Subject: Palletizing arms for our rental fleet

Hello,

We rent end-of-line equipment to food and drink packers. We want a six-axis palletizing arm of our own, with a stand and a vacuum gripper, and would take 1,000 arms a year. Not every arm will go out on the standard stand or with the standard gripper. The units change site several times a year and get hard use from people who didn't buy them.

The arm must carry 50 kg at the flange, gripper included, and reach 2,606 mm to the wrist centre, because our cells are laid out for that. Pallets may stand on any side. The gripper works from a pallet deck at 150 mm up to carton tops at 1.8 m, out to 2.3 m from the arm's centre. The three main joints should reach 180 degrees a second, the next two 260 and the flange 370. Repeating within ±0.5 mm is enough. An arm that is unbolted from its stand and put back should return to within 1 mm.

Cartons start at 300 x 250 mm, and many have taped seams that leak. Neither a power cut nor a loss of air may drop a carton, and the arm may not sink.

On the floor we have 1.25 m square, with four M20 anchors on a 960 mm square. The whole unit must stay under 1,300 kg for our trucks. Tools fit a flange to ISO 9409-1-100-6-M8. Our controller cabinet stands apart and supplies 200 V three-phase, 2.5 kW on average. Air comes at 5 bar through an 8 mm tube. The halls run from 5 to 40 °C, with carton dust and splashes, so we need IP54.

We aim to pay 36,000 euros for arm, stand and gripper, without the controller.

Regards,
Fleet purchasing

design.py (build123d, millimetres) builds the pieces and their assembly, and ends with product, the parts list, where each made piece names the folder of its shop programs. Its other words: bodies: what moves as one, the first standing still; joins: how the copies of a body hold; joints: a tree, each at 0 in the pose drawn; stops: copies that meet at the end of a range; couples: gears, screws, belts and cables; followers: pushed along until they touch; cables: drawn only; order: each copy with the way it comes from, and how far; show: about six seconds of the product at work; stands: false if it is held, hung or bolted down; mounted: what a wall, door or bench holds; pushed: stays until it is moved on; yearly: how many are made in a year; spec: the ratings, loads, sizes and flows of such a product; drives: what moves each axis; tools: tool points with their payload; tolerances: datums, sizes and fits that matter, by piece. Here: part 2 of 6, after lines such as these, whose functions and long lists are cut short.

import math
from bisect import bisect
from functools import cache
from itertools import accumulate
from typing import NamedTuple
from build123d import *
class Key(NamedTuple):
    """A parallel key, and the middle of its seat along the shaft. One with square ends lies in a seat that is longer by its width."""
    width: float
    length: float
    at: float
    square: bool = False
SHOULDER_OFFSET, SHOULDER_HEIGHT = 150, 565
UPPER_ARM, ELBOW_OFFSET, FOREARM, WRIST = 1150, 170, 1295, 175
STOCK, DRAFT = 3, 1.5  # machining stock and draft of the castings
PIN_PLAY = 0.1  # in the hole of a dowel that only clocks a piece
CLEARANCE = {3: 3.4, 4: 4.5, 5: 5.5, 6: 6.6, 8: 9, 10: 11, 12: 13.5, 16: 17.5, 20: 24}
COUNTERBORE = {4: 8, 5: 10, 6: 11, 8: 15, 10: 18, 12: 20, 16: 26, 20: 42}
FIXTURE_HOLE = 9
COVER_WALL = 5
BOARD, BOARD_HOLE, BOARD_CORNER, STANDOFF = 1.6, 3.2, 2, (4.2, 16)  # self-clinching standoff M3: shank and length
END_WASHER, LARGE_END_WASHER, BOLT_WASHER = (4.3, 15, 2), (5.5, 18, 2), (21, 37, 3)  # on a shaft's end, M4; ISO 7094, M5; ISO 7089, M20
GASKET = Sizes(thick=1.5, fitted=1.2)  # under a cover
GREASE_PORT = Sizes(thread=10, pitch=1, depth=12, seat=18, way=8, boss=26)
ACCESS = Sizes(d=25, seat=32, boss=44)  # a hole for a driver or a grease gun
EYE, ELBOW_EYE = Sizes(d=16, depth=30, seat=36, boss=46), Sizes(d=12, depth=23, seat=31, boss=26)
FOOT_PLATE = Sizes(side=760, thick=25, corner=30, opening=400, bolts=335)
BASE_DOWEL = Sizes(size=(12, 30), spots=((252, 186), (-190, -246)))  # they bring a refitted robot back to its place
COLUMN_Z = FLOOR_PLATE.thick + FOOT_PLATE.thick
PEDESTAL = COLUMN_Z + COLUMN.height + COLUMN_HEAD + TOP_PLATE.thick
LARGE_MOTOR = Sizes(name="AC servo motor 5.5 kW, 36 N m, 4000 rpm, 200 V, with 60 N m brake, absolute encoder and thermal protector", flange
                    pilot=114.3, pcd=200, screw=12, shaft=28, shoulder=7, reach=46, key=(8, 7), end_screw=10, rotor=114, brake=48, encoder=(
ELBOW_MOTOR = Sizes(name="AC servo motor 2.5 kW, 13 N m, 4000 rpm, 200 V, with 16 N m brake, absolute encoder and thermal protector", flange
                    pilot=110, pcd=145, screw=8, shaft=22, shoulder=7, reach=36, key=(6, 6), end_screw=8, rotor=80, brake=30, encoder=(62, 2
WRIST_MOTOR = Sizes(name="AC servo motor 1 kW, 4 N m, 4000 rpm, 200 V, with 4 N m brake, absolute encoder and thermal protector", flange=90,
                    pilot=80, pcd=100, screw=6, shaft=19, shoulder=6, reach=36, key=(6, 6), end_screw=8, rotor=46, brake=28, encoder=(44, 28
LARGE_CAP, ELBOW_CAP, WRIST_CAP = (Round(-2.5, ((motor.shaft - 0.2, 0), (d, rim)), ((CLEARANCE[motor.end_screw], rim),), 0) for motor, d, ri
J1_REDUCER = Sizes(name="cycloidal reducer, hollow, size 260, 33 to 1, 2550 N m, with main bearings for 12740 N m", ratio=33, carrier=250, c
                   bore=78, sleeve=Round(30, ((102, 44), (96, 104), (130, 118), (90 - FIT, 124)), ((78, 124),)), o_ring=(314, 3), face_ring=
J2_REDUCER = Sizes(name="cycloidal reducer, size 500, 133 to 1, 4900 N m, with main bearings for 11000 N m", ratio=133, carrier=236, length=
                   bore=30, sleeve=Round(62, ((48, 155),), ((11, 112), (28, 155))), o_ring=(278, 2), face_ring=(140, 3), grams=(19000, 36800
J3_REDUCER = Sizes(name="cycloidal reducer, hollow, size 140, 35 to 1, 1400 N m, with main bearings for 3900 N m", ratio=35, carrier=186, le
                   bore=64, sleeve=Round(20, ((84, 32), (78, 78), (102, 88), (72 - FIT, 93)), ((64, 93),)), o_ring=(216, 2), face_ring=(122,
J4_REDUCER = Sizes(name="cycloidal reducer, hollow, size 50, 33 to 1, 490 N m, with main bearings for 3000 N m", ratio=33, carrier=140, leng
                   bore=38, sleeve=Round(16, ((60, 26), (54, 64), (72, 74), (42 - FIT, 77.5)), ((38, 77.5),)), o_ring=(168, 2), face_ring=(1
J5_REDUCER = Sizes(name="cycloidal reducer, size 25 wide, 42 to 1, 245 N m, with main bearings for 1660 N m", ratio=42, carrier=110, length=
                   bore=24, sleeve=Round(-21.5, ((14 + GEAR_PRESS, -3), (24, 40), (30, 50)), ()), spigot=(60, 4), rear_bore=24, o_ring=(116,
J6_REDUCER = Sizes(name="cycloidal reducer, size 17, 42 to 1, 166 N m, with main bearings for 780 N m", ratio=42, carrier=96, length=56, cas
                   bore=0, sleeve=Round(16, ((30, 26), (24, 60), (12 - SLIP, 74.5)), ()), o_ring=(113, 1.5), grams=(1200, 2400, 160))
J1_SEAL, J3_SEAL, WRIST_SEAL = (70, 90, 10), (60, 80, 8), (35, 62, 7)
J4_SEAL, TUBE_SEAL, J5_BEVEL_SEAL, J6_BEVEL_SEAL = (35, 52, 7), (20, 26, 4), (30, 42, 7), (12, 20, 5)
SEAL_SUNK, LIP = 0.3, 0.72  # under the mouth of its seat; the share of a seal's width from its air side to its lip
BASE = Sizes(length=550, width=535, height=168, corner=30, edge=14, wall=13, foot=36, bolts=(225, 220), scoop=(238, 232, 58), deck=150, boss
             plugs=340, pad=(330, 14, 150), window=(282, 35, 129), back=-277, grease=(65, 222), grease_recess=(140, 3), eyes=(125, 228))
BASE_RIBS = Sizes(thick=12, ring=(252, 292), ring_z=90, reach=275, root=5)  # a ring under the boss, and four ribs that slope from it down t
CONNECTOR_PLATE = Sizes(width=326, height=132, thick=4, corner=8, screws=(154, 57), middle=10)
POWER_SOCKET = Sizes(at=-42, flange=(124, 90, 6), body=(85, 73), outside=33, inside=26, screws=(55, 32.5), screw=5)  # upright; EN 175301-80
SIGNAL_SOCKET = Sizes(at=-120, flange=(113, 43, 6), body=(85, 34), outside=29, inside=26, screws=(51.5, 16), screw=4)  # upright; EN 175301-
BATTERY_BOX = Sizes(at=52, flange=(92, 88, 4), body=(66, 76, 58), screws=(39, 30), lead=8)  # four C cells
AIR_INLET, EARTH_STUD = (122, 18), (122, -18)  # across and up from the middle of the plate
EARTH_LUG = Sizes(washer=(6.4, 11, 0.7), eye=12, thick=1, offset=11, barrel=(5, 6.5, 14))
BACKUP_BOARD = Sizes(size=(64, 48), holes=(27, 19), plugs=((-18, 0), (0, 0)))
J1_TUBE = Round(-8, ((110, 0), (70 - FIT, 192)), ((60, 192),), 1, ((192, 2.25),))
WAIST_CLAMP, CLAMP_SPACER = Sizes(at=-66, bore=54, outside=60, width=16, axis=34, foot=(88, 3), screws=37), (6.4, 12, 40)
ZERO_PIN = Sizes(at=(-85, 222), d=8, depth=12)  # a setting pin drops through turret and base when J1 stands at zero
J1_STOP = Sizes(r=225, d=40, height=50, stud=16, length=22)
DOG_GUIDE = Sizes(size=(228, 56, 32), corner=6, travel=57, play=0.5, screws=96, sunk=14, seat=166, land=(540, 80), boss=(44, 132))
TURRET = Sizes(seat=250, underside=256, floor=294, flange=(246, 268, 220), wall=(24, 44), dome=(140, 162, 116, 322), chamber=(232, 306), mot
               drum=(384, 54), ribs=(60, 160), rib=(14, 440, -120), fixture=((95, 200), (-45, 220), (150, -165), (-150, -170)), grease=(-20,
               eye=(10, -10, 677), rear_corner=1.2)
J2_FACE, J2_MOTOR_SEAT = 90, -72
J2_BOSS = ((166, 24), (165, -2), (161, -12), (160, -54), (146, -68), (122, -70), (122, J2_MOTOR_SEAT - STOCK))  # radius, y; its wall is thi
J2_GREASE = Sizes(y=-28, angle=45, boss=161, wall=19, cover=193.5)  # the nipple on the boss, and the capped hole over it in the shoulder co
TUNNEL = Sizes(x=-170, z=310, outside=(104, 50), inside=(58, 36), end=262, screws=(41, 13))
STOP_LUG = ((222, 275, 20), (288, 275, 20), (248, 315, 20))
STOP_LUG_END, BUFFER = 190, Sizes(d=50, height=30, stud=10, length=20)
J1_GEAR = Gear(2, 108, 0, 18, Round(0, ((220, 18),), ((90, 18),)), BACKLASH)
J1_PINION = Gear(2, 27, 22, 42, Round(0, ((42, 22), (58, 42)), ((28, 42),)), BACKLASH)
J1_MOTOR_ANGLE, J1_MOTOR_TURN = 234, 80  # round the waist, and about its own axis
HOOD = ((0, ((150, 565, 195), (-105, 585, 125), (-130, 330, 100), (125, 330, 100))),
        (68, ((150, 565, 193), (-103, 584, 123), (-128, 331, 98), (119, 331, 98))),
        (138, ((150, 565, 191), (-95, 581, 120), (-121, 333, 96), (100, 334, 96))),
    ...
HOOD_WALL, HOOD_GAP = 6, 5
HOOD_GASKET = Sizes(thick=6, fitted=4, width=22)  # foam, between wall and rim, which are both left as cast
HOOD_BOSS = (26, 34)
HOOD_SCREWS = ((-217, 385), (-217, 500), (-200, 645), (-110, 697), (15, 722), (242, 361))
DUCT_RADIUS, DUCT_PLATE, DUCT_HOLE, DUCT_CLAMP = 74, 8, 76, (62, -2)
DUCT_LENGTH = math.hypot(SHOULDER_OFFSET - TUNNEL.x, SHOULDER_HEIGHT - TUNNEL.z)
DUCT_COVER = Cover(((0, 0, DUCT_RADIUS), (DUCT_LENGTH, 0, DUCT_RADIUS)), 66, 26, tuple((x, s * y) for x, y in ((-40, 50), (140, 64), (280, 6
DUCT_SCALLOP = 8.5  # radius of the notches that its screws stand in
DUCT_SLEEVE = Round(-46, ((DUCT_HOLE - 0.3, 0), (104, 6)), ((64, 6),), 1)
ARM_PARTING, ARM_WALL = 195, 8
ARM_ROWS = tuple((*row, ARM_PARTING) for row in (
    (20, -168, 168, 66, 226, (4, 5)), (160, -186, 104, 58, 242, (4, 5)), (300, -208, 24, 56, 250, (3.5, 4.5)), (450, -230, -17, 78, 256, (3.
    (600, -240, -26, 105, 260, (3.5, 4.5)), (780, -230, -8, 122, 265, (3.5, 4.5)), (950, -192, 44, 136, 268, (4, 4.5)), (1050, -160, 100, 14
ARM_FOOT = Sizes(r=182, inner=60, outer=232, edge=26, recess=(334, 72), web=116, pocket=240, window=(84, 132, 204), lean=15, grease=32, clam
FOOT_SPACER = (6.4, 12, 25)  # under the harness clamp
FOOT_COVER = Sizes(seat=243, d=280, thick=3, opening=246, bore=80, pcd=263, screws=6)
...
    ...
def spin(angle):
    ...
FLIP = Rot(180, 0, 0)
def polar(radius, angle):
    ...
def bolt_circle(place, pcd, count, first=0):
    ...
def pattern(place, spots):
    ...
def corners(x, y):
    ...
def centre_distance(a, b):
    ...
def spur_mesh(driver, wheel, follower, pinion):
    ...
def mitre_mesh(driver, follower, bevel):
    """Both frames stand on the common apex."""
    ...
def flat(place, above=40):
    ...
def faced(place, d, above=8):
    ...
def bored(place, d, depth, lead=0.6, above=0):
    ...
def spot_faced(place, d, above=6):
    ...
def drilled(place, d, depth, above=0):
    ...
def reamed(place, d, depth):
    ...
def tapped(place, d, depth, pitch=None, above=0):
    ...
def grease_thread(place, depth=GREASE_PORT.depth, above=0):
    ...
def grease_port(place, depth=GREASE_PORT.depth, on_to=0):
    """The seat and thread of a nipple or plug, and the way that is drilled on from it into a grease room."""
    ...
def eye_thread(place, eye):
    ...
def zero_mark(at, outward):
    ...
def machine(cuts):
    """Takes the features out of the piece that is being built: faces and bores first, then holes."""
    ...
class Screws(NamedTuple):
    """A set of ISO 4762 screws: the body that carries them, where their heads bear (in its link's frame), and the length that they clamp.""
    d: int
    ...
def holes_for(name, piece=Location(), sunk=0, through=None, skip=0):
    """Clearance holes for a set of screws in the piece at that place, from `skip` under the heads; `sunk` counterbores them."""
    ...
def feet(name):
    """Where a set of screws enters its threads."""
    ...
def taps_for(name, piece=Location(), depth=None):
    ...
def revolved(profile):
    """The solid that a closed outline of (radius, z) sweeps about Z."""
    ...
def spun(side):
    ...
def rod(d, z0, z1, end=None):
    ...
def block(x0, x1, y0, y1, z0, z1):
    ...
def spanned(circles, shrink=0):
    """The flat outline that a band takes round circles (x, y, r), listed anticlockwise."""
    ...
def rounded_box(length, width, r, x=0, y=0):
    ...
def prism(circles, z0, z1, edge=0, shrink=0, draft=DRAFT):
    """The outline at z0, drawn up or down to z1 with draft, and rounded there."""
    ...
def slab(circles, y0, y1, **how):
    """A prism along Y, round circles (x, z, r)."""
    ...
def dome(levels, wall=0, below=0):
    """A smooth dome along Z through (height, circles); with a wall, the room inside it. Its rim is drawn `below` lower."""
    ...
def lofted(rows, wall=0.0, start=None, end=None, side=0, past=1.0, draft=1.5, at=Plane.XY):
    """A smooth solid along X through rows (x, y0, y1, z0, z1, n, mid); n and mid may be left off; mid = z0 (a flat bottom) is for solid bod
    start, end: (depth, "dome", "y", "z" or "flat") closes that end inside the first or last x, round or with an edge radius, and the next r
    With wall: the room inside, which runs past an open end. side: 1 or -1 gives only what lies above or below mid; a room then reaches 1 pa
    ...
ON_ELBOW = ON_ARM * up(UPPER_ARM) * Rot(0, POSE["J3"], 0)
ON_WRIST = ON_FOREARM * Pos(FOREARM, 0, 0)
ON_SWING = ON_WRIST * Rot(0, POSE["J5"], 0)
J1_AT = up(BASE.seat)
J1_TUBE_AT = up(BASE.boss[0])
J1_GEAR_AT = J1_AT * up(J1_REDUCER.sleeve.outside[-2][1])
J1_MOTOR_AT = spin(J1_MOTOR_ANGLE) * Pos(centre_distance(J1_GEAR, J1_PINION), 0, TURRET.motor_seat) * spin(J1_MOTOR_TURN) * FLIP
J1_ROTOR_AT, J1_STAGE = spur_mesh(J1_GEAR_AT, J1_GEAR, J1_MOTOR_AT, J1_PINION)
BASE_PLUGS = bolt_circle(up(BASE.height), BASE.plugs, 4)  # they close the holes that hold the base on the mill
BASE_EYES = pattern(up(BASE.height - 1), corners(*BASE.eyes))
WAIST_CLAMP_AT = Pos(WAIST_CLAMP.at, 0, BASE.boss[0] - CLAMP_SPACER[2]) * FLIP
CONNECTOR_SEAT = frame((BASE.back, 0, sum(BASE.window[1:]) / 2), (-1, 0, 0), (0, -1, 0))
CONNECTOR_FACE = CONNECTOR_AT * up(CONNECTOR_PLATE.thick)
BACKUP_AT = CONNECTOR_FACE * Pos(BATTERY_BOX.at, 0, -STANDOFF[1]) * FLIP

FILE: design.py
POWER_AT, SIGNAL_AT = (CONNECTOR_FACE * Pos(socket.at, 0, 0) * spin(90) for socket in (POWER_SOCKET, SIGNAL_SOCKET))
DOG_AT = Pos(-J1_STOP.r, 0, DOG_GUIDE.seat) * spin(90)
J1_STOP_AT = Pos(J1_STOP.r, 0, TURRET.underside + 2) * FLIP
TURRET_PLUGS = [Pos(x, y, TURRET.underside + 1) * FLIP for x, y in TURRET.fixture if y < 0]  # they close the fixture holes under the shoulder cover
FLOOR_DRAFT = DRAFT - 0.3
HOOD_STRIP_AT = Pos(0, TURRET.wall[0], TURRET.floor) * Rot(FLOOR_DRAFT, 0, 0)
# J1's grease goes from the deck through a tube to the carrier's face, up through the reducer and past the gears, and out at the turret's roof.
J1_INLET, J1_OUTLET = Pos(0, BASE.grease[1], BASE.height - 2), Pos(*TURRET.grease, TURRET.dome[3] - STOCK)
J1_GREASE_LINE = [Pos(0, BASE.grease[1], BASE.deck + 1) * FLIP, Pos(0, BASE.grease[0], BASE.boss[0]) * FLIP]
J2_AXIS = dict(x=SHOULDER_OFFSET, z=SHOULDER_HEIGHT)
J2_AT = rightward(J2_FACE, **J2_AXIS)
J2_CARRIER_AT = rightward(J2_FACE)
J2_MOTOR_AT = leftward(J2_MOTOR_SEAT, **J2_AXIS) * spin(90)
J2_INPUT_AT = J2_AT * spin(-90)
# J2's grease goes in on the motor's side, through the reducer, and out at the arm's web.
J2_INLET, HOOD_CAP_AT = (leftward(J2_GREASE.y, **J2_AXIS) * spin(-J2_GREASE.angle) * forward(r) for r in (J2_GREASE.boss, J2_GREASE.cover))
J2_OUTLETS = [leftward(ARM_FOOT.web, x) for x in (ARM_FOOT.grease, -ARM_FOOT.grease)]
HOOD_AT = rightward(TURRET.wall[0] - HOOD_GASKET.fitted)
DUCT_AT = frame((TUNNEL.x, TUNNEL.end, TUNNEL.z), (0, 1, 0), (SHOULDER_OFFSET - TUNNEL.x, 0, SHOULDER_HEIGHT - TUNNEL.z))
DUCT_FACE = DUCT_AT * up(DUCT_PLATE)
DUCT_SLEEVE_AT = DUCT_FACE * Pos(DUCT_LENGTH, 0, 0)
DUCT_CLAMP_AT = DUCT_FACE * Pos(*DUCT_CLAMP, 0)
TURRET_CLAMP_AT = Pos(*TURRET.clamp, TURRET.dome[3] - STOCK + CLAMP_SPACER[2]) * spin(TURRET.clamp_way)  # it takes the waist's twist off the plugs of J1 and J2
BUFFERS = [frame((-70, 165, 335)), frame((280, 158, 307), (1, 0, 1))]  # the arm meets them 0.3 and 3.5 degrees past its range

# ---------------------------------------------------------------- upper arm and elbow
ARM_JOINT_AT = Pos(*ARM_JOINT.at) * Rot(0, ARM_JOINT.lean, 0)
ARM_COVER_SEAT = leftward(ARM_HEAD.outer, z=UPPER_ARM) * spin(-90 + ARM_JOINT.lean)
HEAD_CAPS = pattern(ARM_JOINT_AT * up(ARM_JOINT.caps), ARM_JOINT.screws)  # they close the holes through which the joint's screws go in
FOOT_COVER_SEAT = leftward(FOOT_COVER.seat)
FOOT_COVER_FACE = FOOT_COVER_SEAT * up(GASKET.fitted + FOOT_COVER.thick)
V_RING_AT = rightward(FOOT_COVER_FACE.position.Y + V_RING.fitted, **J2_AXIS)
# Between the clamps in the duct and the arm's foot, 480 mm of harness take J2's twist, 235 degrees a metre each way; from there through a loose guide to the elbow, 1330 mm take J3's, 120 a metre.
# Its cables and tube are of the kind that is rated for 360, and it is laid without twist in the middle of each range
FOOT_CLAMP_AT = leftward(sum(ARM_FOOT.window[1:]) / 2 - HARNESS_CLAMP.axis) * spin(-90 - ARM_FOOT.lean) * Pos(ARM_FOOT.clamp, 0, 0)
HEAD_GUIDE_AT = ARM_COVER_SEAT * Pos(-ARM_HEAD.clamp, 0, ARM_HEAD.harness - HARNESS_CLAMP.axis - ARM_HEAD.outer)
ELBOW_CLAMP_AT = rightward(ELBOW.j3_seat) * spin(J3_MOTOR_ANGLE + 90)
J3_STOP_AT = rightward(ARM_HEAD.inner, z=UPPER_ARM) * Pos(*polar(J3_STOP.r, J3_STOP.angle), 0)  # the pins meet 3.8 degrees past each end of the range
ELBOW_STOP_AT = leftward(ELBOW.face, z=J3_STOP.r)
J3_CARRIER_AT = rightward(J3_FACE, z=UPPER_ARM)
J3_TUBE_AT = rightward(ARM_HEAD.web, z=UPPER_ARM)
J3_AT = rightward(J3_FACE)
J3_GEAR_AT = J3_AT * up(J3_REDUCER.sleeve.outside[-2][1])
J3_MOTOR_XZ = polar(centre_distance(J3_GEAR, J3_PINION), J3_MOTOR_ANGLE)
J3_MOTOR_AT = leftward(ELBOW.j3_seat, *J3_MOTOR_XZ) * spin(180 - J3_MOTOR_ANGLE)
J3_ROTOR_AT, J3_STAGE = spur_mesh(J3_GEAR_AT, J3_GEAR, J3_MOTOR_AT, J3_PINION)
J3_COVER_SEAT = rightward(-ELBOW.face, *J3_MOTOR_XZ) * spin(J3_MOTOR_ANGLE - 180)
REAR_COVER_SEAT = Pos(ELBOW.rear[0], 0, ELBOW.rear[1]) * Rot(0, ELBOW.rear[2] - 90, 0)
J4_CARRIER_AT = forward(J4_FACE) * FLIP
J4_AT = up(ELBOW_OFFSET) * J4_CARRIER_AT
J4_GEAR_AT = J4_AT * up(J4_REDUCER.sleeve.outside[-2][1])
J4_BEARING_AT = J4_AT * up(J4_REDUCER.sleeve.outside[-1][1])
MOTOR_PLATE_AT = forward(ELBOW.land - MOTOR_PLATE.thick, z=ELBOW_OFFSET)
WRIST_MOTOR_XY = {axis: polar(centre_distance(J4_GEAR, J4_PINION), angle) for axis, angle in WRIST_MOTOR_ANGLES.items()}
WRIST_MOTOR_AT = {axis: MOTOR_PLATE_AT * Pos(x, y, 0) * spin(-90) for axis, (x, y) in WRIST_MOTOR_XY.items()}
J4_ROTOR_AT, J4_STAGE = spur_mesh(J4_GEAR_AT, J4_GEAR, WRIST_MOTOR_AT["J4"], J4_PINION)
ELBOW_FRONT = ELBOW.outline[0][0] + ELBOW.outline[0][2]
ELBOW_EYE_AT = Pos(ELBOW.eye[0], 0, ELBOW_OFFSET + ELBOW.eye[1])
ELBOW_GLANDS = [forward(ELBOW_FRONT - 3, y, z) for y, z in ELBOW.glands]
ELBOW_MOUNTS = [Pos(ELBOW.mounts.x, y, ELBOW.mounts.z) for y in ELBOW.mounts.ys]  # three threads in the roof for the user's equipment, plugged until they are needed
J3_INLET = REAR_COVER_SEAT * Pos((REAR_COVER_SEAT.inverse() * J3_MOTOR_AT).position.X, J3_GREASE.inlet_y, 0)
J3_OUTLET = forward(*J3_GREASE.outlet)
J4_INLET, J4_OUTLETS = leftward(*J4_GREASE.inlet, ELBOW_OFFSET), pattern(up(ELBOW_OFFSET + J4_GREASE.height), J4_GREASE.outlets)

# ---------------------------------------------------------------- wrist: the trains are set tooth in gap from each reducer back to its motor
AT_WRIST = Pos(FOREARM, 0, 0)
J5_CARRIER_AT = rightward(WRIST_BODY.right[0])
J5_INPUT_AT = ON_WRIST * J5_CARRIER_AT
J5_DRIVEN_AT = ON_WRIST * rightward(0)
J5_BEVEL_AT, J5_MITRE = mitre_mesh(J5_DRIVEN_AT, ON_WRIST * forward(0) * FLIP, LARGE_BEVEL)
J5_SHAFT_AT = J5_BEVEL_AT * FLIP * up(-FOREARM)
J5_GEAR_AT = J5_SHAFT_AT * up(J5_TUBE.outside[0][1]) * FLIP
J5_ROTOR_AT, J5_STAGE = spur_mesh(J5_GEAR_AT, J5_GEAR, ON_ELBOW * WRIST_MOTOR_AT["J5"], J5_PINION)
J6_AT = forward(WRIST + TOOL_FLANGE.inside[0][1]) * FLIP
J6_CARRIER_AT = up(TOOL_FLANGE.inside[0][1]) * FLIP
J6_DRIVEN_AT = ON_SWING * forward(CROSS_OFFSET)
CARTRIDGES = [leftward(0), leftward(0, CROSS_OFFSET)]
CROSS_DRIVES = (("Cross", "cross shaft", CARTRIDGES[0]), ("Idler", "idler shaft", CARTRIDGES[1]))
IDLER_AT, J6_MITRE_2 = mitre_mesh(J6_DRIVEN_AT, ON_SWING * CARTRIDGES[1], SMALL_BEVEL)
CROSS_AT, J6_CROSS = spur_mesh(IDLER_AT, CROSS_GEAR, ON_SWING * CARTRIDGES[0], CROSS_GEAR)
J6_BEVEL_AT, J6_MITRE_1 = mitre_mesh(CROSS_AT, ON_WRIST * forward(0) * FLIP, SMALL_BEVEL)
J6_SHAFT_AT = J6_BEVEL_AT * FLIP * up(-FOREARM)
J6_GEAR_AT = J6_SHAFT_AT * up(J6_SHAFT.outside[1][1]) * FLIP
J6_ROTOR_AT, J6_STAGE = spur_mesh(J6_GEAR_AT, J6_GEAR, ON_ELBOW * WRIST_MOTOR_AT["J6"], J6_PINION)
REDUCER_CAP_AT = J5_CARRIER_AT * up(J5_REDUCER.length)
WRIST_COVER_SEAT = leftward(SWING.left_y[1])
# J5's grease goes in at the reducer's cap, and out at the wrist body's neck. The inlets lie in the frames of cap and cover.
J5_INLET, J5_OUTLET = up(REDUCER_CAP.outside[0][1]), leftward(*WRIST_BODY.outlet)
J6_INLET, J6_OUTLET = Pos(J6_GREASE.inlet, 0, WRIST_COVER.height - 0.5), J6_CARRIER_AT * FLIP
ROTOR_AT = {"J1": J1_ROTOR_AT, "J3": J3_ROTOR_AT, "J4": J4_ROTOR_AT, "J5": ON_ELBOW.inverse() * J5_ROTOR_AT, "J6": ON_ELBOW.inverse() * J6_ROTOR_AT}
PINIONS = {"J1": (J1_PINION, LARGE_MOTOR), "J3": (J3_PINION, ELBOW_MOTOR), "J4": (J4_PINION, WRIST_MOTOR), "J5": (J5_PINION, WRIST_MOTOR), "J6": (J6_PINION, WRIST_MOTOR)}
PINION_AT = {axis: ROTOR_AT[axis] * up(motor.shoulder) for axis, (_, motor) in PINIONS.items()}
PINION_END = {axis: PINION_AT[axis] * up(pinion.z1) for axis, (pinion, _) in PINIONS.items()}
J5_KEYS, J6_KEYS = (Key(5, 12, 169), Key(5, 16, 1114)), (Key(5, 14, 145.5), Key(4, 25, 1104.5))  # under the gear, and in the coupling
BEVEL_KEY, CROSS_KEY = Key(5, 12, -40), Key(4, 20, 80, True)
MITRE_KEY, REDUCER_BEVEL_KEY = Key(4, 14, 18.5, True), Key(5, 16, 29.5, True)  # from the apex
J6_BEVEL_KEY = MITRE_KEY._replace(at=-MITRE_KEY.at)
J4_SEAL_AT = forward(J4_FACE + J4_SEAL[2] + SEAL_SUNK) * FLIP
# Where a seal's lip runs along each piece; its track is hardened there.
TRACKS = {"J1 cable tube": TURRET.chamber[1] + (1 - LIP) * J1_SEAL[2] - BASE.boss[0], "J3 cable tube": ARM_HEAD.web - ELBOW.j3_chamber[1] + (1 - LIP) * J3_SEAL[2],
          "J5 drive tube": J4_SEAL_AT.position.X - LIP * J4_SEAL[2], "J6 drive shaft": J5_TUBE.inside[0][1] - LIP * TUBE_SEAL[2], "J5 bevel shaft": BEVEL_CARTRIDGE.inside[1][1] + LIP * J5_BEVEL_SEAL[2],
          "J6 bevel shaft": J5_BEVEL_SHAFT.inside[2][1] - (1 - LIP) * J6_BEVEL_SEAL[2], "Cross cartridge": WRIST_BODY.left - SEAL_SUNK - LIP * WRIST_SEAL[2]}

# ---------------------------------------------------------------- gripper and dress pack
GRIPPER_AT = up(GRIPPER_PLATE.z)
POSTS_AT = GRIPPER_AT * up(GRIPPER_PLATE.thick)
LID_AT = POSTS_AT * up(POST.outside[0][1])
SUCTION_AT = LID_AT * up(MANIFOLD.lid + MANIFOLD.fitted)
CUP_SPOTS = [((i - (MANIFOLD.cups[0] - 1) / 2) * MANIFOLD.pitch, (j - (MANIFOLD.cups[1] - 1) / 2) * MANIFOLD.pitch) for i in range(MANIFOLD.cups[0]) for j in range(MANIFOLD.cups[1])]
FLOW_VALVES = pattern(SUCTION_AT * up(MANIFOLD.thick) * FLIP, CUP_SPOTS)
CUPS = [p * up(-FLOW_VALVE[1]) for p in FLOW_VALVES]
EJECTOR_AT = LID_AT * Pos(*EJECTOR.at, 0) * FLIP
SILENCER_AT = POSTS_AT * Pos(SILENCER.at, 0, 0)
TOOL_FITTING_AT = GRIPPER_AT * Pos(*GRIPPER_PLATE.conduit, 0) * FLIP
BOX_AT = rightward(-ELBOW.face - VALVE_BOX.spacer, *VALVE_BOX.centre)
BOX_FLOOR = BOX_AT * up(VALVE_BOX.sheet)
BOX_ENDS = [BOX_AT * forward(x) for x in (VALVE_BOX.size[0] / 2 - VALVE_BOX.sheet, -VALVE_BOX.size[0] / 2)]
BOX_RIM_AT = BOX_AT * up(VALVE_BOX.depth)
BOX_LID_AT = BOX_RIM_AT * up(BOX_RIM.thick + GASKET.fitted + VALVE_BOX.sheet) * FLIP
BOX_GLANDS, BOX_VENTS = ([BOX_AT * frame((side * VALVE_BOX.size[0] / 2, y, z), (side, 0, 0)) for y, z in VALVE_BOX.glands] for side in (1, -1))
BOX_FITTING_AT = BOX_AT * frame((VALVE_BOX.outlet[0], VALVE_BOX.size[1] / 2, VALVE_BOX.outlet[1]), (0, 1, 0), (-1, 0, 0))
VALVES = (VACUUM_VALVE, BLOW_VALVE)
VALVE_AT = {valve: BOX_FLOOR * Pos(*valve.at, 0) for valve in VALVES}
TOOL_BOARD_AT = BOX_AT * Pos(*VALVE_BOX.board, STANDOFF[1])
BRACKET_AT = Pos(FOREARM_PADS[1], 0, FOREARM_PAD[2]) * spin(CONDUIT_BRACKET.turn)


def bracket_line():
    """The corners (x, z) of the conduit bracket's middle plane."""
    b = CONDUIT_BRACKET
    run, rise = polar(b.ramp, b.angle)
    return [(x, z + b.thick / 2) for x, z in ((-b.foot / 2, 0), (b.foot / 2, 0), (b.foot / 2 + run, rise), (b.foot / 2 + run + b.top, rise))]


CONDUIT_CLAMPS = [Pos(FOREARM_PADS[0], 0, FOREARM_PAD[2]) * spin(-30), BRACKET_AT * Pos(bracket_line()[3][0] - 30, 0, bracket_line()[3][1] + CONDUIT_BRACKET.thick / 2)]

# The bare spots to which the earth wires are screwed
EARTH_POINTS = {"Base": ("frame", J1_TUBE_AT * Pos(0, -69, 0) * FLIP * spin(90)), "Turret": ("turret", Pos(20, -200, TURRET.dome[3] - STOCK) * spin(180)),
                "Arm": ("upper arm", leftward(ARM_FOOT.web, *ARM_FOOT.earth) * spin(180)), "Elbow": ("elbow", MOTOR_PLATE_AT * Pos(40, -25, 0) * FLIP)}


# ================================================================ screws
def motor_screws(place, motor):
    return bolt_circle(place * up(-motor.thick) * FLIP, motor.pcd, 4, 45)


def cover_screws(place, cover, length, body):
    grip = cover.seat + (GASKET.fitted if cover.gasket else 0)
    return Screws(cover.screw, length, body, pattern(place * up(grip), cover.spots), grip)


def clamp_screws(places, clamp):
    return [p for place in places for p in pattern(place * up(clamp.foot[1]), ((0, clamp.screws), (0, -clamp.screws)))]


def socket_screws(place, socket):
    return Screws(socket.screw, socket.flange[2] + CONNECTOR_PLATE.thick, "frame", pattern(place * up(socket.flange[2]), corners(*socket.screws)), socket.flange[2])


def mitre_screw(body, apex, bevel, shaft_end):
    """It holds a washer against the gear's nose, and runs into the shaft, which ends so far from the apex."""
    d, length, washer = (4, 12, END_WASHER) if bevel is SMALL_BEVEL else (5, 16, LARGE_END_WASHER)
    seat = bevel.nose[1] - washer[2]
    return Screws(d, length, body, [apex * up(seat) * FLIP], shaft_end - seat)


def ring_of_screws(d, length, body, place, pcd, count, grip, first=0):
    return Screws(d, length, body, bolt_circle(place, pcd, count, first), grip)


FOOT_BOLTS = [*corners(FOOT_PLATE.bolts, FOOT_PLATE.bolts), *(polar(FOOT_PLATE.bolts, a) for a in (0, 90, 180, 270))]
LID_SPOTS = [spot for x, y in BOX_RIM.screws for spot in corners(x, y)]
SCREWS = {
    "Pedestal bolt": Screws(20, 50, "frame", pattern(up(COLUMN_Z - PEDESTAL + BOLT_WASHER[2]), FOOT_BOLTS), FOOT_PLATE.thick + BOLT_WASHER[2]),
    "Base bolt": Screws(20, 65, "frame", pattern(up(BASE.foot + BOLT_WASHER[2]), corners(*BASE.bolts)), BASE.foot + BOLT_WASHER[2]),
    "J1 carrier screw": ring_of_screws(16, 55, "frame", J1_TUBE_AT * FLIP, 190, 12, BASE.seat - BASE.boss[0], 15),
    "J1 tube screw": ring_of_screws(6, 20, "frame", J1_TUBE_AT * up(J1_TUBE.start) * FLIP, 92, 4, -J1_TUBE.start, 45),
    "Waist clamp screw": Screws(6, 55, "frame", clamp_screws([WAIST_CLAMP_AT], WAIST_CLAMP), WAIST_CLAMP.foot[1] + CLAMP_SPACER[2]),
    "Connector plate screw": Screws(6, 16, "frame", pattern(CONNECTOR_FACE, (*corners(*CONNECTOR_PLATE.screws), *corners(CONNECTOR_PLATE.middle, CONNECTOR_PLATE.screws[1])[::3])), CONNECTOR_PLATE.thick + GASKET.fitted),
    "Power socket screw": socket_screws(POWER_AT, POWER_SOCKET),
    "Signal socket screw": socket_screws(SIGNAL_AT, SIGNAL_SOCKET),
    "Dog guide screw": Screws(16, 45, "frame", bolt_circle(DOG_AT * up(DOG_GUIDE.size[2] - DOG_GUIDE.sunk), 2 * DOG_GUIDE.screws, 2), DOG_GUIDE.size[2] - DOG_GUIDE.sunk),
    "Battery box screw": Screws(4, 8, "frame", pattern(CONNECTOR_FACE * Pos(BATTERY_BOX.at, 0, BATTERY_BOX.flange[2]), corners(*BATTERY_BOX.screws)), BATTERY_BOX.flange[2]),
    "Earth screw": Screws(6, 16, "frame", pattern(CONNECTOR_FACE * up(1.6), [EARTH_STUD]), 1.6),
    "Backup board screw": Screws(3, 6, "frame", pattern(BACKUP_AT * up(BOARD), corners(*BACKUP_BOARD.holes)), BOARD),
    "J1 case screw": ring_of_screws(12, 60, "turret", J1_AT * up(J1_REDUCER.flange[1] - 40) * FLIP, 346, 16, 40, -J1_MOTOR_ANGLE + 11.25),
    "J1 gear screw": ring_of_screws(6, 30, "J1 input", J1_GEAR_AT * up(J1_GEAR.z1), 112, 6, J1_GEAR.z1),
    "J1 motor screw": Screws(12, 35, "turret", motor_screws(J1_MOTOR_AT, LARGE_MOTOR), LARGE_MOTOR.thick),
    "J2 motor screw": Screws(12, 35, "turret", motor_screws(J2_MOTOR_AT, LARGE_MOTOR), LARGE_MOTOR.thick),
    "J2 input screw": Screws(10, 70, "J2 rotor", [J2_AT * up(J2_REDUCER.sleeve.start) * FLIP], J2_FACE - J2_MOTOR_SEAT - LARGE_MOTOR.reach - J2_REDUCER.sleeve.start),
    "J2 case screw": ring_of_screws(12, 45, "turret", J2_AT * up(J2_REDUCER.flange[0]) * FLIP, 302, 16, J2_REDUCER.flange[1] - J2_REDUCER.flange[0], 11.25),
    "Shoulder cover screw": Screws(8, 40, "turret", [leftward(TURRET.wall[1] - 1, x, z) for x, z in HOOD_SCREWS], TURRET.wall[1] - 1 - TURRET.wall[0] + HOOD_GASKET.fitted),
    "Duct plate screw": Screws(8, 25, "turret", pattern(leftward(TUNNEL.end + DUCT_PLATE, TUNNEL.x, TUNNEL.z), corners(*TUNNEL.screws)), DUCT_PLATE),
    "Duct sleeve screw": ring_of_screws(5, 12, "turret", DUCT_SLEEVE_AT * up(DUCT_SLEEVE.outside[-1][1]), 91, 4, DUCT_SLEEVE.outside[-1][1], 45),
    "Harness clamp screw": Screws(6, 10, "turret", clamp_screws([DUCT_CLAMP_AT], HARNESS_CLAMP), HARNESS_CLAMP.foot[1]),
    "Turret clamp screw": Screws(6, 55, "turret", clamp_screws([TURRET_CLAMP_AT], HARNESS_CLAMP), HARNESS_CLAMP.foot[1] + CLAMP_SPACER[2]),
    "Duct cover screw": cover_screws(DUCT_FACE, DUCT_COVER, 20, "turret"),
    "J2 carrier screw": ring_of_screws(16, 50, "upper arm", leftward(ARM_FOOT.web), 190, 12, ARM_FOOT.web - J2_FACE, 15),
    "Arm joint screw": Screws(16, 45, "upper arm", pattern(ARM_JOINT_AT * up(ARM_JOINT.flange), ARM_JOINT.screws), ARM_JOINT.flange),
    "Foot clamp screw": Screws(6, 40, "upper arm", clamp_screws([FOOT_CLAMP_AT], HARNESS_CLAMP), HARNESS_CLAMP.foot[1] + FOOT_SPACER[2]),
    "Foot cover screw": ring_of_screws(5, 12, "upper arm", FOOT_COVER_FACE, FOOT_COVER.pcd, FOOT_COVER.screws, GASKET.fitted + FOOT_COVER.thick),
    "Head guide screw": Screws(6, 12, "upper arm", clamp_screws([HEAD_GUIDE_AT], HARNESS_CLAMP), HARNESS_CLAMP.foot[1]),

    "J3 carrier screw": ring_of_screws(12, 45, "upper arm", leftward(ARM_HEAD.web, z=UPPER_ARM), 148, 12, ARM_HEAD.web - J3_FACE, 15),
    "J3 tube screw": ring_of_screws(5, 16, "upper arm", J3_TUBE_AT * up(J3_TUBE.start) * FLIP, 80, 4, -J3_TUBE.start, 45),
    "Arm cover screw": cover_screws(ARM_COVER_SEAT, ARM_COVER, 20, "upper arm"),
    "J3 case screw": ring_of_screws(8, 40, "elbow", J3_AT * up(J3_REDUCER.flange[0]) * FLIP, 234, 16, J3_REDUCER.flange[1] - J3_REDUCER.flange[0], 11.25),
    "J3 gear screw": ring_of_screws(5, 20, "J3 input", J3_GEAR_AT * up(J3_GEAR.z1), 90, 6, J3_GEAR.z1),
    "Elbow clamp screw": ring_of_screws(8, 16, "elbow", ELBOW_CLAMP_AT * up(ELBOW_CLAMP.thick), 2 * ELBOW_CLAMP.screws, 2, ELBOW_CLAMP.thick),
    "J3 motor screw": Screws(8, 25, "elbow", motor_screws(J3_MOTOR_AT, ELBOW_MOTOR), ELBOW_MOTOR.thick),
    "J3 cover screw": cover_screws(J3_COVER_SEAT, J3_MOTOR_COVER, 35, "elbow"),
    "J4 case screw": ring_of_screws(8, 35, "elbow", J4_AT * up(J4_REDUCER.flange[0]) * FLIP, 184, 12, J4_REDUCER.flange[1] - J4_REDUCER.flange[0], 15),
    "J4 gear screw": ring_of_screws(4, 16, "J4 input", J4_GEAR_AT * up(J4_GEAR.z1 - 4.5), 60, 6, J4_GEAR.z1 - 4.5),
    "Motor plate screw": Screws(6, 20, "elbow", [MOTOR_PLATE_AT * Pos(*polar(MOTOR_PLATE.pcd / 2, a), 7) * FLIP for a in MOTOR_PLATE.angles], MOTOR_PLATE.thick - 7),
    "Wrist motor screw": Screws(6, 20, "elbow", [p for place in WRIST_MOTOR_AT.values() for p in motor_screws(place, WRIST_MOTOR)], WRIST_MOTOR.thick),
    "Rear cover screw": cover_screws(REAR_COVER_SEAT, REAR_COVER, 35, "elbow"),
    "Valve box screw": Screws(8, 55, "elbow", pattern(rightward(-ELBOW.face - VALVE_BOX.spacer - VALVE_BOX.sheet), ELBOW.spacers), VALVE_BOX.spacer + VALVE_BOX.sheet),
    "Box lid screw": Screws(4, 8, "elbow", pattern(BOX_LID_AT * FLIP, LID_SPOTS), VALVE_BOX.sheet + GASKET.fitted),
    "Valve screw": Screws(3, 25, "elbow", [p for valve in VALVES for p in pattern(VALVE_AT[valve] * up(VALVE.section[1]), corners(*valve.screws)[:2])], VALVE.section[1]),
    "Tool board screw": Screws(3, 6, "elbow", pattern(TOOL_BOARD_AT * up(BOARD), corners(*TOOL_BOARD.holes)), BOARD),
    "Box fitting screw": Screws(4, 10, "elbow", pattern(BOX_FITTING_AT * up(CONDUIT_FITTING.flange[2]), corners(*CONDUIT_FITTING.screws)), CONDUIT_FITTING.flange[2]),
    "J4 carrier screw": ring_of_screws(10, 70, "forearm", J4_CARRIER_AT * up(J4_REDUCER.length - 11), 98, 8, J4_REDUCER.length - 11, 22.5),
    "Wrist flange screw": ring_of_screws(8, 35, "forearm", AT_WRIST * forward(WRIST_BODY.neck[1][1] - 2), 116, 8, WRIST_BODY.neck[1][1] - 2 - WRIST_BODY.neck[0][1], 22.5),
    "Bevel cartridge screw": ring_of_screws(5, 20, "forearm", AT_WRIST * forward(BEVEL_CARTRIDGE.start) * FLIP, 72, 4, WRIST_BODY.neck[0][1] - BEVEL_CARTRIDGE.start),
    "J5 carrier screw": ring_of_screws(8, 55, "forearm", AT_WRIST * J5_CARRIER_AT * up(44), 88, 6, 44, 30),
    "Bracket screw": Screws(8, 20, "forearm", pattern(BRACKET_AT * spin(-CONDUIT_BRACKET.turn) * up(CONDUIT_BRACKET.thick), CONDUIT_BRACKET.screws), CONDUIT_BRACKET.thick),
    "Conduit clamp screw": Screws(6, 16, "forearm", clamp_screws(CONDUIT_CLAMPS, CONDUIT_CLAMP), CONDUIT_CLAMP.foot[1]),
    "J5 case screw": ring_of_screws(6, 25, "swing", J5_CARRIER_AT * up(J5_REDUCER.flange[1]), 158, 12, J5_REDUCER.flange[1] - J5_REDUCER.flange[0], 15),
    "Reducer cap screw": ring_of_screws(4, 12, "swing", REDUCER_CAP_AT * up(4.5), 126, 6, 4.5),
    "Cross cartridge screw": Screws(4, 12, "swing", [p for place in CARTRIDGES for p in bolt_circle(place * up(CROSS_CARTRIDGE.outside[-1][1]), 46, 3)], CROSS_CARTRIDGE.outside[-1][1] - SWING.floor),
    **{f"{name} gear screw": Screws(4, 12, body, [place * up(CROSS_GEAR.z1 + END_WASHER[2])], CROSS_GEAR.z1 + END_WASHER[2] - CROSS_SHAFT.outside[0][1]) for name, body, place in CROSS_DRIVES},
    **{f"{name} mitre screw": mitre_screw(body, place, SMALL_BEVEL, CROSS_SHAFT.start) for name, body, place in CROSS_DRIVES},
    "J6 mitre screw": mitre_screw("J6 shaft", forward(0) * FLIP, SMALL_BEVEL, -J6_BEVEL_SHAFT.outside[-1][1]),
    "J6 input screw": mitre_screw("J6 input", forward(CROSS_OFFSET), SMALL_BEVEL, J6_AT.position.X - CROSS_OFFSET - J6_REDUCER.sleeve.outside[-1][1]),
    "J5 input screw": mitre_screw("J5 input", rightward(0), REDUCER_BEVEL, J5_REDUCER.sleeve.start - WRIST_BODY.right[0]),
    "Wrist cover screw": cover_screws(WRIST_COVER_SEAT, WRIST_COVER, 20, "swing"),
    "J6 case screw": ring_of_screws(5, 25, "swing", J6_AT * up(J6_REDUCER.flange[0]) * FLIP, 123, 12, J6_REDUCER.flange[1] - J6_REDUCER.flange[0], 15),
    "Flange screw": ring_of_screws(8, 20, "tool", up(-9), 82, 6, -9 - TOOL_FLANGE.inside[0][1], 15),
    "Adapter screw": ring_of_screws(8, 25, "tool", up(ADAPTER.outside[1][1]), TOOL_PCD, 6, ADAPTER.outside[1][1], 30),
    "Gripper plate screw": ring_of_screws(8, 25, "tool", POSTS_AT, 59, 6, GRIPPER_PLATE.thick),
    "Post top screw": Screws(8, 25, "tool", pattern(GRIPPER_AT * FLIP, corners(*GRIPPER_PLATE.posts)), GRIPPER_PLATE.thick),
    "Post foot screw": Screws(8, 45, "tool", pattern(SUCTION_AT * up(MANIFOLD.thick), corners(*GRIPPER_PLATE.posts)), MANIFOLD.lid + MANIFOLD.fitted + MANIFOLD.thick),
    "Manifold screw": Screws(5, 16, "tool", pattern(LID_AT * FLIP, MANIFOLD.screws), MANIFOLD.lid + MANIFOLD.fitted),
    "Ejector screw": Screws(4, 12, "tool", pattern(EJECTOR_AT * up(EJECTOR.foot), corners(*EJECTOR.screws)), EJECTOR.foot),
    "Silencer screw": Screws(6, 20, "tool", pattern(GRIPPER_AT * Pos(SILENCER.at, 0, 0) * FLIP, corners(*SILENCER.screws)), GRIPPER_PLATE.thick),
    "Tool fitting screw": Screws(4, 12, "tool", pattern(TOOL_FITTING_AT * up(CONDUIT_FITTING.flange[2]), corners(*CONDUIT_FITTING.screws)), CONDUIT_FITTING.flange[2]),
}
for name, (body, place) in EARTH_POINTS.items():
    SCREWS[f"{name} earth screw"] = Screws(6, 10, body, [place * up(EARTH_LUG.washer[2] + EARTH_LUG.thick)], EARTH_LUG.washer[2] + EARTH_LUG.thick)
for axis, length in (("J1", 25), ("J3", 20), ("J4", 55), ("J5", 40), ("J6", 20)):
    pinion, motor = PINIONS[axis]
    rim = {"J1": LARGE_CAP, "J3": ELBOW_CAP}.get(axis, WRIST_CAP).outside[-1][1]
    SCREWS[f"{axis} pinion screw"] = Screws(motor.end_screw, length, f"{axis} rotor", [PINION_END[axis] * up(rim)], motor.shoulder + pinion.z1 + rim - motor.reach)


# ================================================================ castings: each has a skin, a room that its core forms, and the features cut in it
def casting(skin, room, cuts):
    with BuildPart() as piece:
        add(skin)
        add(room, mode=Mode.SUBTRACT)
        machine(cuts)
    return piece.part


def scoops(grow=0, z0=BASE.foot + STOCK - 1):
    x, y, r = BASE.scoop
    return [prism(rounded_box(4 * r, 4 * r, r, u + math.copysign(r, u), v + math.copysign(r, v)), BASE.height + 1, z0, edge=0 if grow else 6, shrink=-grow - 4) for u, v in corners(x, y)]


@cache
def base_skin():
    width, low, high = BASE.pad
    with BuildPart() as skin:
        add(prism(rounded_box(BASE.length, BASE.width, BASE.corner), -STOCK, BASE.height, BASE.edge))
        add(scoops(), mode=Mode.SUBTRACT)
        add(forward(0, 0, (low + high) / 2) * prism(rounded_box(width, high - low, 10), 10 - BASE.length / 2, BASE.back - STOCK, draft=0))  # pad of the connector plate
    return skin.part


def base_ribs():
    b, top = BASE_RIBS, BASE.height
    (inner, outer), taper = (d / 2 for d in b.ring), (top - b.ring_z) * math.tan(math.radians(DRAFT))
    side = [((inner + outer) / 2, top), ((inner + outer) / 2, b.ring_z), (outer + 2 * b.root, b.ring_z), (b.reach, 0), (b.reach, top)]
    rib = Solid.extrude(Face(Wire.make_polygon([(r, -b.thick / 2, z) for r, z in side])), (0, b.thick, 0))
    with BuildPart() as ribs:
        add(revolved([(inner, b.ring_z), (outer, b.ring_z), (outer + taper, top), (inner - taper, top)]))
        add([spin(a) * rib for a in (45, 135, 225, 315)])
        fillet(ribs.edges(Select.NEW).filter_by(GeomType.HYPERBOLA), b.root)
    return ribs.part


@cache
def base_room():
    (boss_z, boss_d), (width, low, high) = BASE.boss, BASE.window
    with BuildPart() as room:
        add(prism(rounded_box(BASE.length, BASE.width, BASE.corner), -STOCK - 5, BASE.deck, 8, BASE.wall))
        add(scoops(BASE.wall, -20), mode=Mode.SUBTRACT)
        add(rod(boss_d, boss_z - STOCK, BASE.height, boss_d + 40), mode=Mode.SUBTRACT)
        add(base_ribs(), mode=Mode.SUBTRACT)
        fillet(room.edges(Select.NEW), BASE_RIBS.root)
        add([p * rod(DOG_GUIDE.boss[0], DOG_GUIDE.boss[1] - DOG_GUIDE.seat, 0, DOG_GUIDE.boss[0] + 4) for p in feet("Dog guide screw")], mode=Mode.SUBTRACT)
        add([p * rod(EYE.boss, -EYE.depth - 14, 0, EYE.boss + 4) for p in BASE_EYES], mode=Mode.SUBTRACT)
        add(rod(70 - 2 * STOCK, boss_z - 10, BASE.height + 5))
        add(forward(0, 0, (low + high) / 2) * prism(rounded_box(width, high - low, 10), 30 - BASE.length / 2, BASE.back - STOCK - 5, draft=0))
    return room.part


def base_cuts():
    return [flat(FLIP), faced(J1_TUBE_AT * FLIP, 226), bored(J1_TUBE_AT * FLIP, 70, BASE.seat - BASE.boss[0] + 1), *taps_for("J1 tube screw"), *taps_for("Waist clamp screw"), *taps_for("Base earth screw"),
            bored(up(BASE.height), J1_REDUCER.carrier, BASE.height - BASE.seat), *holes_for("J1 carrier screw"), *holes_for("Base bolt", sunk=6, skip=BOLT_WASHER[2]),
            flat(CONNECTOR_SEAT, 10), *taps_for("Connector plate screw"), *(tapped(p, 10, BASE.height - BASE.deck + 1, 1) for p in BASE_PLUGS),
            bored(J1_AT, *BASE.grease_recess, 0), *grease_port(J1_INLET, BASE.height - BASE.deck + 1), spot_faced(J1_GREASE_LINE[0], GREASE_PORT.seat), grease_thread(J1_GREASE_LINE[1]),
            drilled(J1_GREASE_LINE[1], GREASE_PORT.way, BASE.seat - BASE.boss[0]), *taps_for("Dog guide screw", depth=DOG_GUIDE.seat - DOG_GUIDE.boss[1] + 5),
            reamed(Pos(*ZERO_PIN.at, BASE.height), ZERO_PIN.d, ZERO_PIN.depth), *(cut for p in BASE_EYES for cut in eye_thread(p, EYE)),
            *(reamed(p * FLIP, BASE_DOWEL.size[0] + play, BASE_DOWEL.size[1] / 2 + 1) for p, play in zip(pattern(Location(), BASE_DOWEL.spots), (0, PIN_PLAY)))]


def make_base():
    land = DOG_AT * prism(rounded_box(*DOG_GUIDE.land, DOG_GUIDE.land[1] / 2 - 1), 0, 10, draft=0)  # milled across the deck, for the dog's guide
    return casting(base_skin(), [base_room(), land], base_cuts())


def floor_slope(z):
    """All above a roof whose ridge lies at that height on the turret's parting."""
    y, fall = TURRET.wall[0], 400 * math.tan(math.radians(FLOOR_DRAFT))
    return Solid.extrude(Face(Wire.make_polygon([(-400, y - 400, z - fall), (-400, y, z), (-400, y + 400, z - fall), (-400, y + 400, 900), (-400, y - 400, 900)])), (800, 0, 0))


def oval(half, right, left, z0, z1, rear_corner=math.sqrt(0.5)):
    """Two half ellipses that meet on the turret's parting, under a roof at z1. The rear right quarter is a conic of that weight, so that it can be fuller."""
    with BuildPart() as plate:
        with BuildSketch(Plane((0, TURRET.wall[0], z0))):
            with BuildLine():
                add([Edge.make_ellipse(half, left, start_angle=0, end_angle=180), Edge.make_ellipse(half, right, start_angle=270, end_angle=360)])
                Bezier((-half, 0), (-half, -right), (0, -right), weights=[1, rear_corner, 1])
            make_face()
        extrude(amount=z1 - z0 + 5, dir=(0, 0, 1))
        add(floor_slope(z1), mode=Mode.SUBTRACT)
    return plate.part


J1_PADS = [p * up(-LARGE_MOTOR.thick) for p in SCREWS["J1 motor screw"].places]
TURRET_POSTS = [EARTH_POINTS["Turret"][1], *feet("Turret clamp screw")]  # for the earth lug and the clamp


@cache
def turret_skin():
    t, (inner, outer), (rib, rib_top, rib_foot) = TURRET, TURRET.wall, TURRET.rib
    seat = J1_MOTOR_AT * FLIP
    with BuildPart() as skin:
        add(oval(*t.flange, t.underside, t.floor, t.rear_corner))
        add(rod(J1_REDUCER.flange[2] + 4, t.seat - STOCK, t.underside + 1))
        add(oval(*t.dome[:3], t.floor - 10, t.dome[3]))
        add(slab(HOOD[0][1], inner, outer, edge=8) & block(-400, 400, 0, 100, t.floor - 10, 900))  # the upright wall
        add(leftward(0, **J2_AXIS) * rod(t.drum[0], inner + 4, t.drum[1], t.drum[0] - 3))
        add(leftward(0, **J2_AXIS) * spun([(J2_BOSS[0][0], inner + 2), *J2_BOSS[1:]]))
        for x in t.ribs:
            add(Solid.extrude(Face(Wire.make_polygon([(x, inner + 1, t.floor - 10), (x, rib_foot, t.floor - 10), (x, J2_BOSS[3][1] + 4, rib_top), (x, inner + 1, rib_top)])), (rib, 0, 0)))
        add([seat * rod(148, t.floor - t.motor_seat - 10, STOCK), *(p * rod(30, t.floor - t.motor_seat - 10, STOCK, 27) for p in J1_PADS)])
        add(slab(rounded_box(TUNNEL.outside[0] + 12, TUNNEL.outside[1] + 12, 14, TUNNEL.x, TUNNEL.z), inner + 2, TUNNEL.end + STOCK))
        add([p * rod(34, t.floor - t.dome[3] - 10, STOCK, 30) for p in TURRET_POSTS])
        add(slab(STOP_LUG, inner, STOP_LUG_END, edge=6))
        add(slab(rounded_box(EYE.boss + 2, EYE.boss, 8, t.eye[0], t.eye[2] + STOCK - EYE.boss / 2), inner + 2, t.eye[1] - EYE.boss / 2 - 3, edge=6))
        add(slab(rounded_box(BUFFER.d + 16, 66, 10, BUFFERS[0].position.X, BUFFERS[0].position.Z - 27), inner + 2, STOP_LUG_END + 4, edge=6))
    return skin.part


@cache
def turret_room():
    t, r, back = TURRET, J2_REDUCER, J2_FACE - J2_REDUCER.length - 5
    seat_y, pilot = J2_FACE - r.flange[1], r.case[1] / 2
    with BuildPart() as room:
        add(spun([(J1_REDUCER.case[1] / 2 - STOCK, t.seat - 10), (J1_REDUCER.case[1] / 2 - STOCK, t.seat + 15), (t.chamber[0] / 2 + 8, t.seat + 18), (t.chamber[0] / 2, t.chamber[1] - 10), (t.chamber[0] / 2 - 4, t.chamber[1]), (34, t.chamber[1]), (34, t.motor_seat + 20)]))
        add(J1_MOTOR_AT * spun([(LARGE_MOTOR.pilot / 2 - STOCK, -10), (LARGE_MOTOR.pilot / 2 - STOCK, 14), (36, 18), (34, t.motor_seat - t.seat - 13)]))
        add(leftward(0, **J2_AXIS) * spun([(r.flange[2] / 2 - 1, t.drum[1] + 8), (r.flange[2] / 2 - 1, seat_y + STOCK), (pilot - STOCK, seat_y + STOCK), (pilot - STOCK, seat_y - 18), (pilot + 4, seat_y - 26),
                                           (pilot + 4, back + 3), (pilot + 1, back), (LARGE_MOTOR.pilot / 2 - STOCK, back), (LARGE_MOTOR.pilot / 2 - STOCK, J2_MOTOR_SEAT - 10)]))
        add(slab(rounded_box(*TUNNEL.inside, 10, TUNNEL.x, TUNNEL.z + 3), 0, TUNNEL.end + 10, draft=0))
    return room.part


def turret_cuts():
    t, below, j2_seat = TURRET, up(TURRET.seat) * FLIP, J2_AT * up(J2_REDUCER.flange[1]) * FLIP
    return [faced(below, J1_REDUCER.flange[2] + 10, 5), bored(below, J1_REDUCER.case[1], 14), bored(up(t.chamber[1]) * FLIP, 90, 10), bored(up(t.chamber[1] + 10) * FLIP, 73, 7, 0), *taps_for("J1 case screw"),
            faced(J1_MOTOR_AT * FLIP, 150, 5), *(faced(p, 29, 5) for p in J1_PADS), bored(J1_MOTOR_AT * FLIP, LARGE_MOTOR.pilot, 8), *taps_for("J1 motor screw", depth=34),
            bored(leftward(t.drum[1], **J2_AXIS), J2_REDUCER.flange[2] + 4, t.drum[1] - j2_seat.position.Y, 0), bored(j2_seat, J2_REDUCER.case[1], 26), *taps_for("J2 case screw"),
            faced(J2_MOTOR_AT * FLIP, 250, 5), bored(J2_MOTOR_AT * FLIP, LARGE_MOTOR.pilot, 8), *taps_for("J2 motor screw", depth=24),
            faced(leftward(TUNNEL.end, TUNNEL.x, TUNNEL.z), 124), *taps_for("Duct plate screw"), *holes_for("Shoulder cover screw", sunk=4, through=t.wall[1] - t.wall[0]),
            *(drilled(Pos(x, y, t.floor), FIXTURE_HOLE, t.floor - t.underside + 1) for x, y in t.fixture), *grease_port(J1_OUTLET, 16), grease_thread(J2_INLET, J2_GREASE.wall + 1),
            spot_faced(J1_STOP_AT, J1_STOP.d + 2), tapped(J1_STOP_AT, J1_STOP.stud, J1_STOP.length + 4), reamed(Pos(*ZERO_PIN.at, t.underside) * FLIP, ZERO_PIN.d, t.floor - t.underside + 1),
            zero_mark((SHOULDER_OFFSET + ARM_FOOT.r + 3, t.drum[1], SHOULDER_HEIGHT), (0, 1, 0)), *eye_thread(Pos(*t.eye), EYE), *(cut for p in TURRET_PLUGS for cut in grease_port(p)),
            *(faced(p, 36, 5) for p in TURRET_POSTS), *taps_for("Turret earth screw"), *taps_for("Turret clamp screw"), spot_faced(BUFFERS[0], BUFFER.d, 12), *(tapped(p, BUFFER.stud, BUFFER.length + 3, above=1) for p in BUFFERS)]


def make_turret():
    return casting(turret_skin(), turret_room(), turret_cuts())


def below_hood():
    return HOOD_AT.inverse() * block(-390, 390, -370, 60, 150, 330).cut(floor_slope(TURRET.floor + HOOD_GAP))


@cache
def hood_skin():
    return dome(HOOD).cut(below_hood())


@cache
def hood_room():
    d, length = HOOD_BOSS
    with BuildPart() as room:
        add(dome(HOOD, HOOD_WALL, STOCK + 3))
        add([Pos(x, z, 0) * spun([(d / 2, -20), (d / 2, length), (d / 4, length + d / 4)]) for x, z in HOOD_SCREWS], mode=Mode.SUBTRACT)
    return room.part


def hood_cuts():
    return [*taps_for("Shoulder cover screw", HOOD_AT), drilled(HOOD_AT.inverse() * HOOD_CAP_AT, ACCESS.d, HOOD_WALL + 3, 2)]


@cache
def make_shoulder_cover():
    return casting(hood_skin(), hood_room(), hood_cuts())


def duct_scallops(z0, grow=0):
    notches = [((x, y, DUCT_SCALLOP), (x + (x - min(max(x, 0), DUCT_LENGTH)) / 3, y * 4 / 3, DUCT_SCALLOP)) for x, y in DUCT_COVER.spots]
    return [prism(notch, DUCT_COVER.height + 1, z0, shrink=-grow) for notch in notches]


def crown(z):
    """The low roof on the arm cover."""
    c = ARM_COVER_CROWN
    return Solid.make_loft([(up(z) * spanned(c.foot)).outer_wire(), (up(z + c.rise) * spanned(c.ridge)).outer_wire()], ruled=True)


@cache
def cover_skin(cover):
    with BuildPart() as skin:
        add(prism(cover.outline, -STOCK, cover.height, cover.edge))
        if cover is ARM_COVER:
            add(crown(cover.height))
        if cover is DUCT_COVER:
            add(duct_scallops(cover.seat + 2), mode=Mode.SUBTRACT)
    return skin.part


@cache
def cover_room(cover):
    with BuildPart() as room:
        add(prism(cover.outline, -STOCK - 3, cover.height - COVER_WALL, cover.edge - COVER_WALL + 1, COVER_WALL))
        if rim := {WRIST_COVER: WRIST_COVER.gasket, J3_MOTOR_COVER: J3_COVER_RIM}.get(cover):
            add(prism(cover.outline, -10, cover.height, shrink=rim, draft=0), mode=Mode.INTERSECT)
        if cover is ARM_COVER:
            add(crown(cover.height - COVER_WALL))
        if cover is WRIST_COVER:  # its rim is wide enough for the screws all round
            add(Pos(J6_GREASE.inlet, 0, 0) * rod(*J6_GREASE.boss, cover.height), mode=Mode.SUBTRACT)
        else:
            add(duct_scallops(-10, COVER_WALL - 0.5) if cover is DUCT_COVER else [Pos(x, y, 0) * rod(COUNTERBORE[cover.screw] + 7, -10, cover.height) for x, y in cover.spots], mode=Mode.SUBTRACT)
    return room.part


def cover_cuts(cover):
    seats, port = pattern(up(cover.seat), cover.spots), grease_port(J6_INLET, cover.height - J6_GREASE.boss[1] + 2) if cover is WRIST_COVER else []
    return [flat(FLIP, 10), *port, *(spot_faced(p, COUNTERBORE[cover.screw], cover.height - cover.seat + 1) for p in seats), *(drilled(p, CLEARANCE[cover.screw], cover.seat + 0.5) for p in seats)]


def cast_cover(cover):
    return casting(cover_skin(cover), cover_room(cover), cover_cuts(cover))


def make_duct_cover():
    return cast_cover(DUCT_COVER)


def make_arm_cover():
    return cast_cover(ARM_COVER)

def make_rear_cover():
    return cast_cover(REAR_COVER)


def make_j3_motor_cover():
    return cast_cover(J3_MOTOR_COVER)


def make_wrist_cover():
    return cast_cover(WRIST_COVER)


@cache
def arm_loft(wall=0):
    return lofted(ARM_ROWS, wall, at=Plane((0, 0, 0), x_dir=(0, 0, 1), z_dir=(0, 1, 0)))


def barrel_radius(r, y):
    return r - abs(y - ARM_PARTING) * math.tan(math.radians(DRAFT))


def drum(r, inner, outer, edge, z=0, shrink=0):
    """A joint's barrel, drafted both ways from the arm's parting, with a round outer edge."""
    barrel = spun([(barrel_radius(r - shrink, inner), inner + shrink), (r - shrink, ARM_PARTING), (barrel_radius(r - shrink, outer), outer - shrink)])
    return leftward(0, z=z) * barrel.fillet(edge - shrink, barrel.faces().sort_by(Axis.Z)[-1].edges())


def past_joint(offset, side):
    """All that lies on one side of the arm's joint face, from `offset` on."""
    return ARM_JOINT_AT * block(-600, 600, -300, 300, *sorted((offset, side * 1400)))


def joint_opening(z0, z1):
    return ARM_JOINT_AT * prism(rounded_box(*ARM_JOINT.opening, 20), z0, z1, draft=0)


@cache
def arm_skin():
    f = ARM_FOOT
    with BuildPart() as skin:
        add(arm_loft().cut(past_joint(STOCK, 1)))
        add(drum(f.r, f.inner, f.outer, f.edge))
        add(FOOT_COVER_SEAT * rod(FOOT_COVER.d + 5, f.outer - FOOT_COVER.seat - 4, STOCK, FOOT_COVER.d + 3))  # the cover's rim
    return skin.part
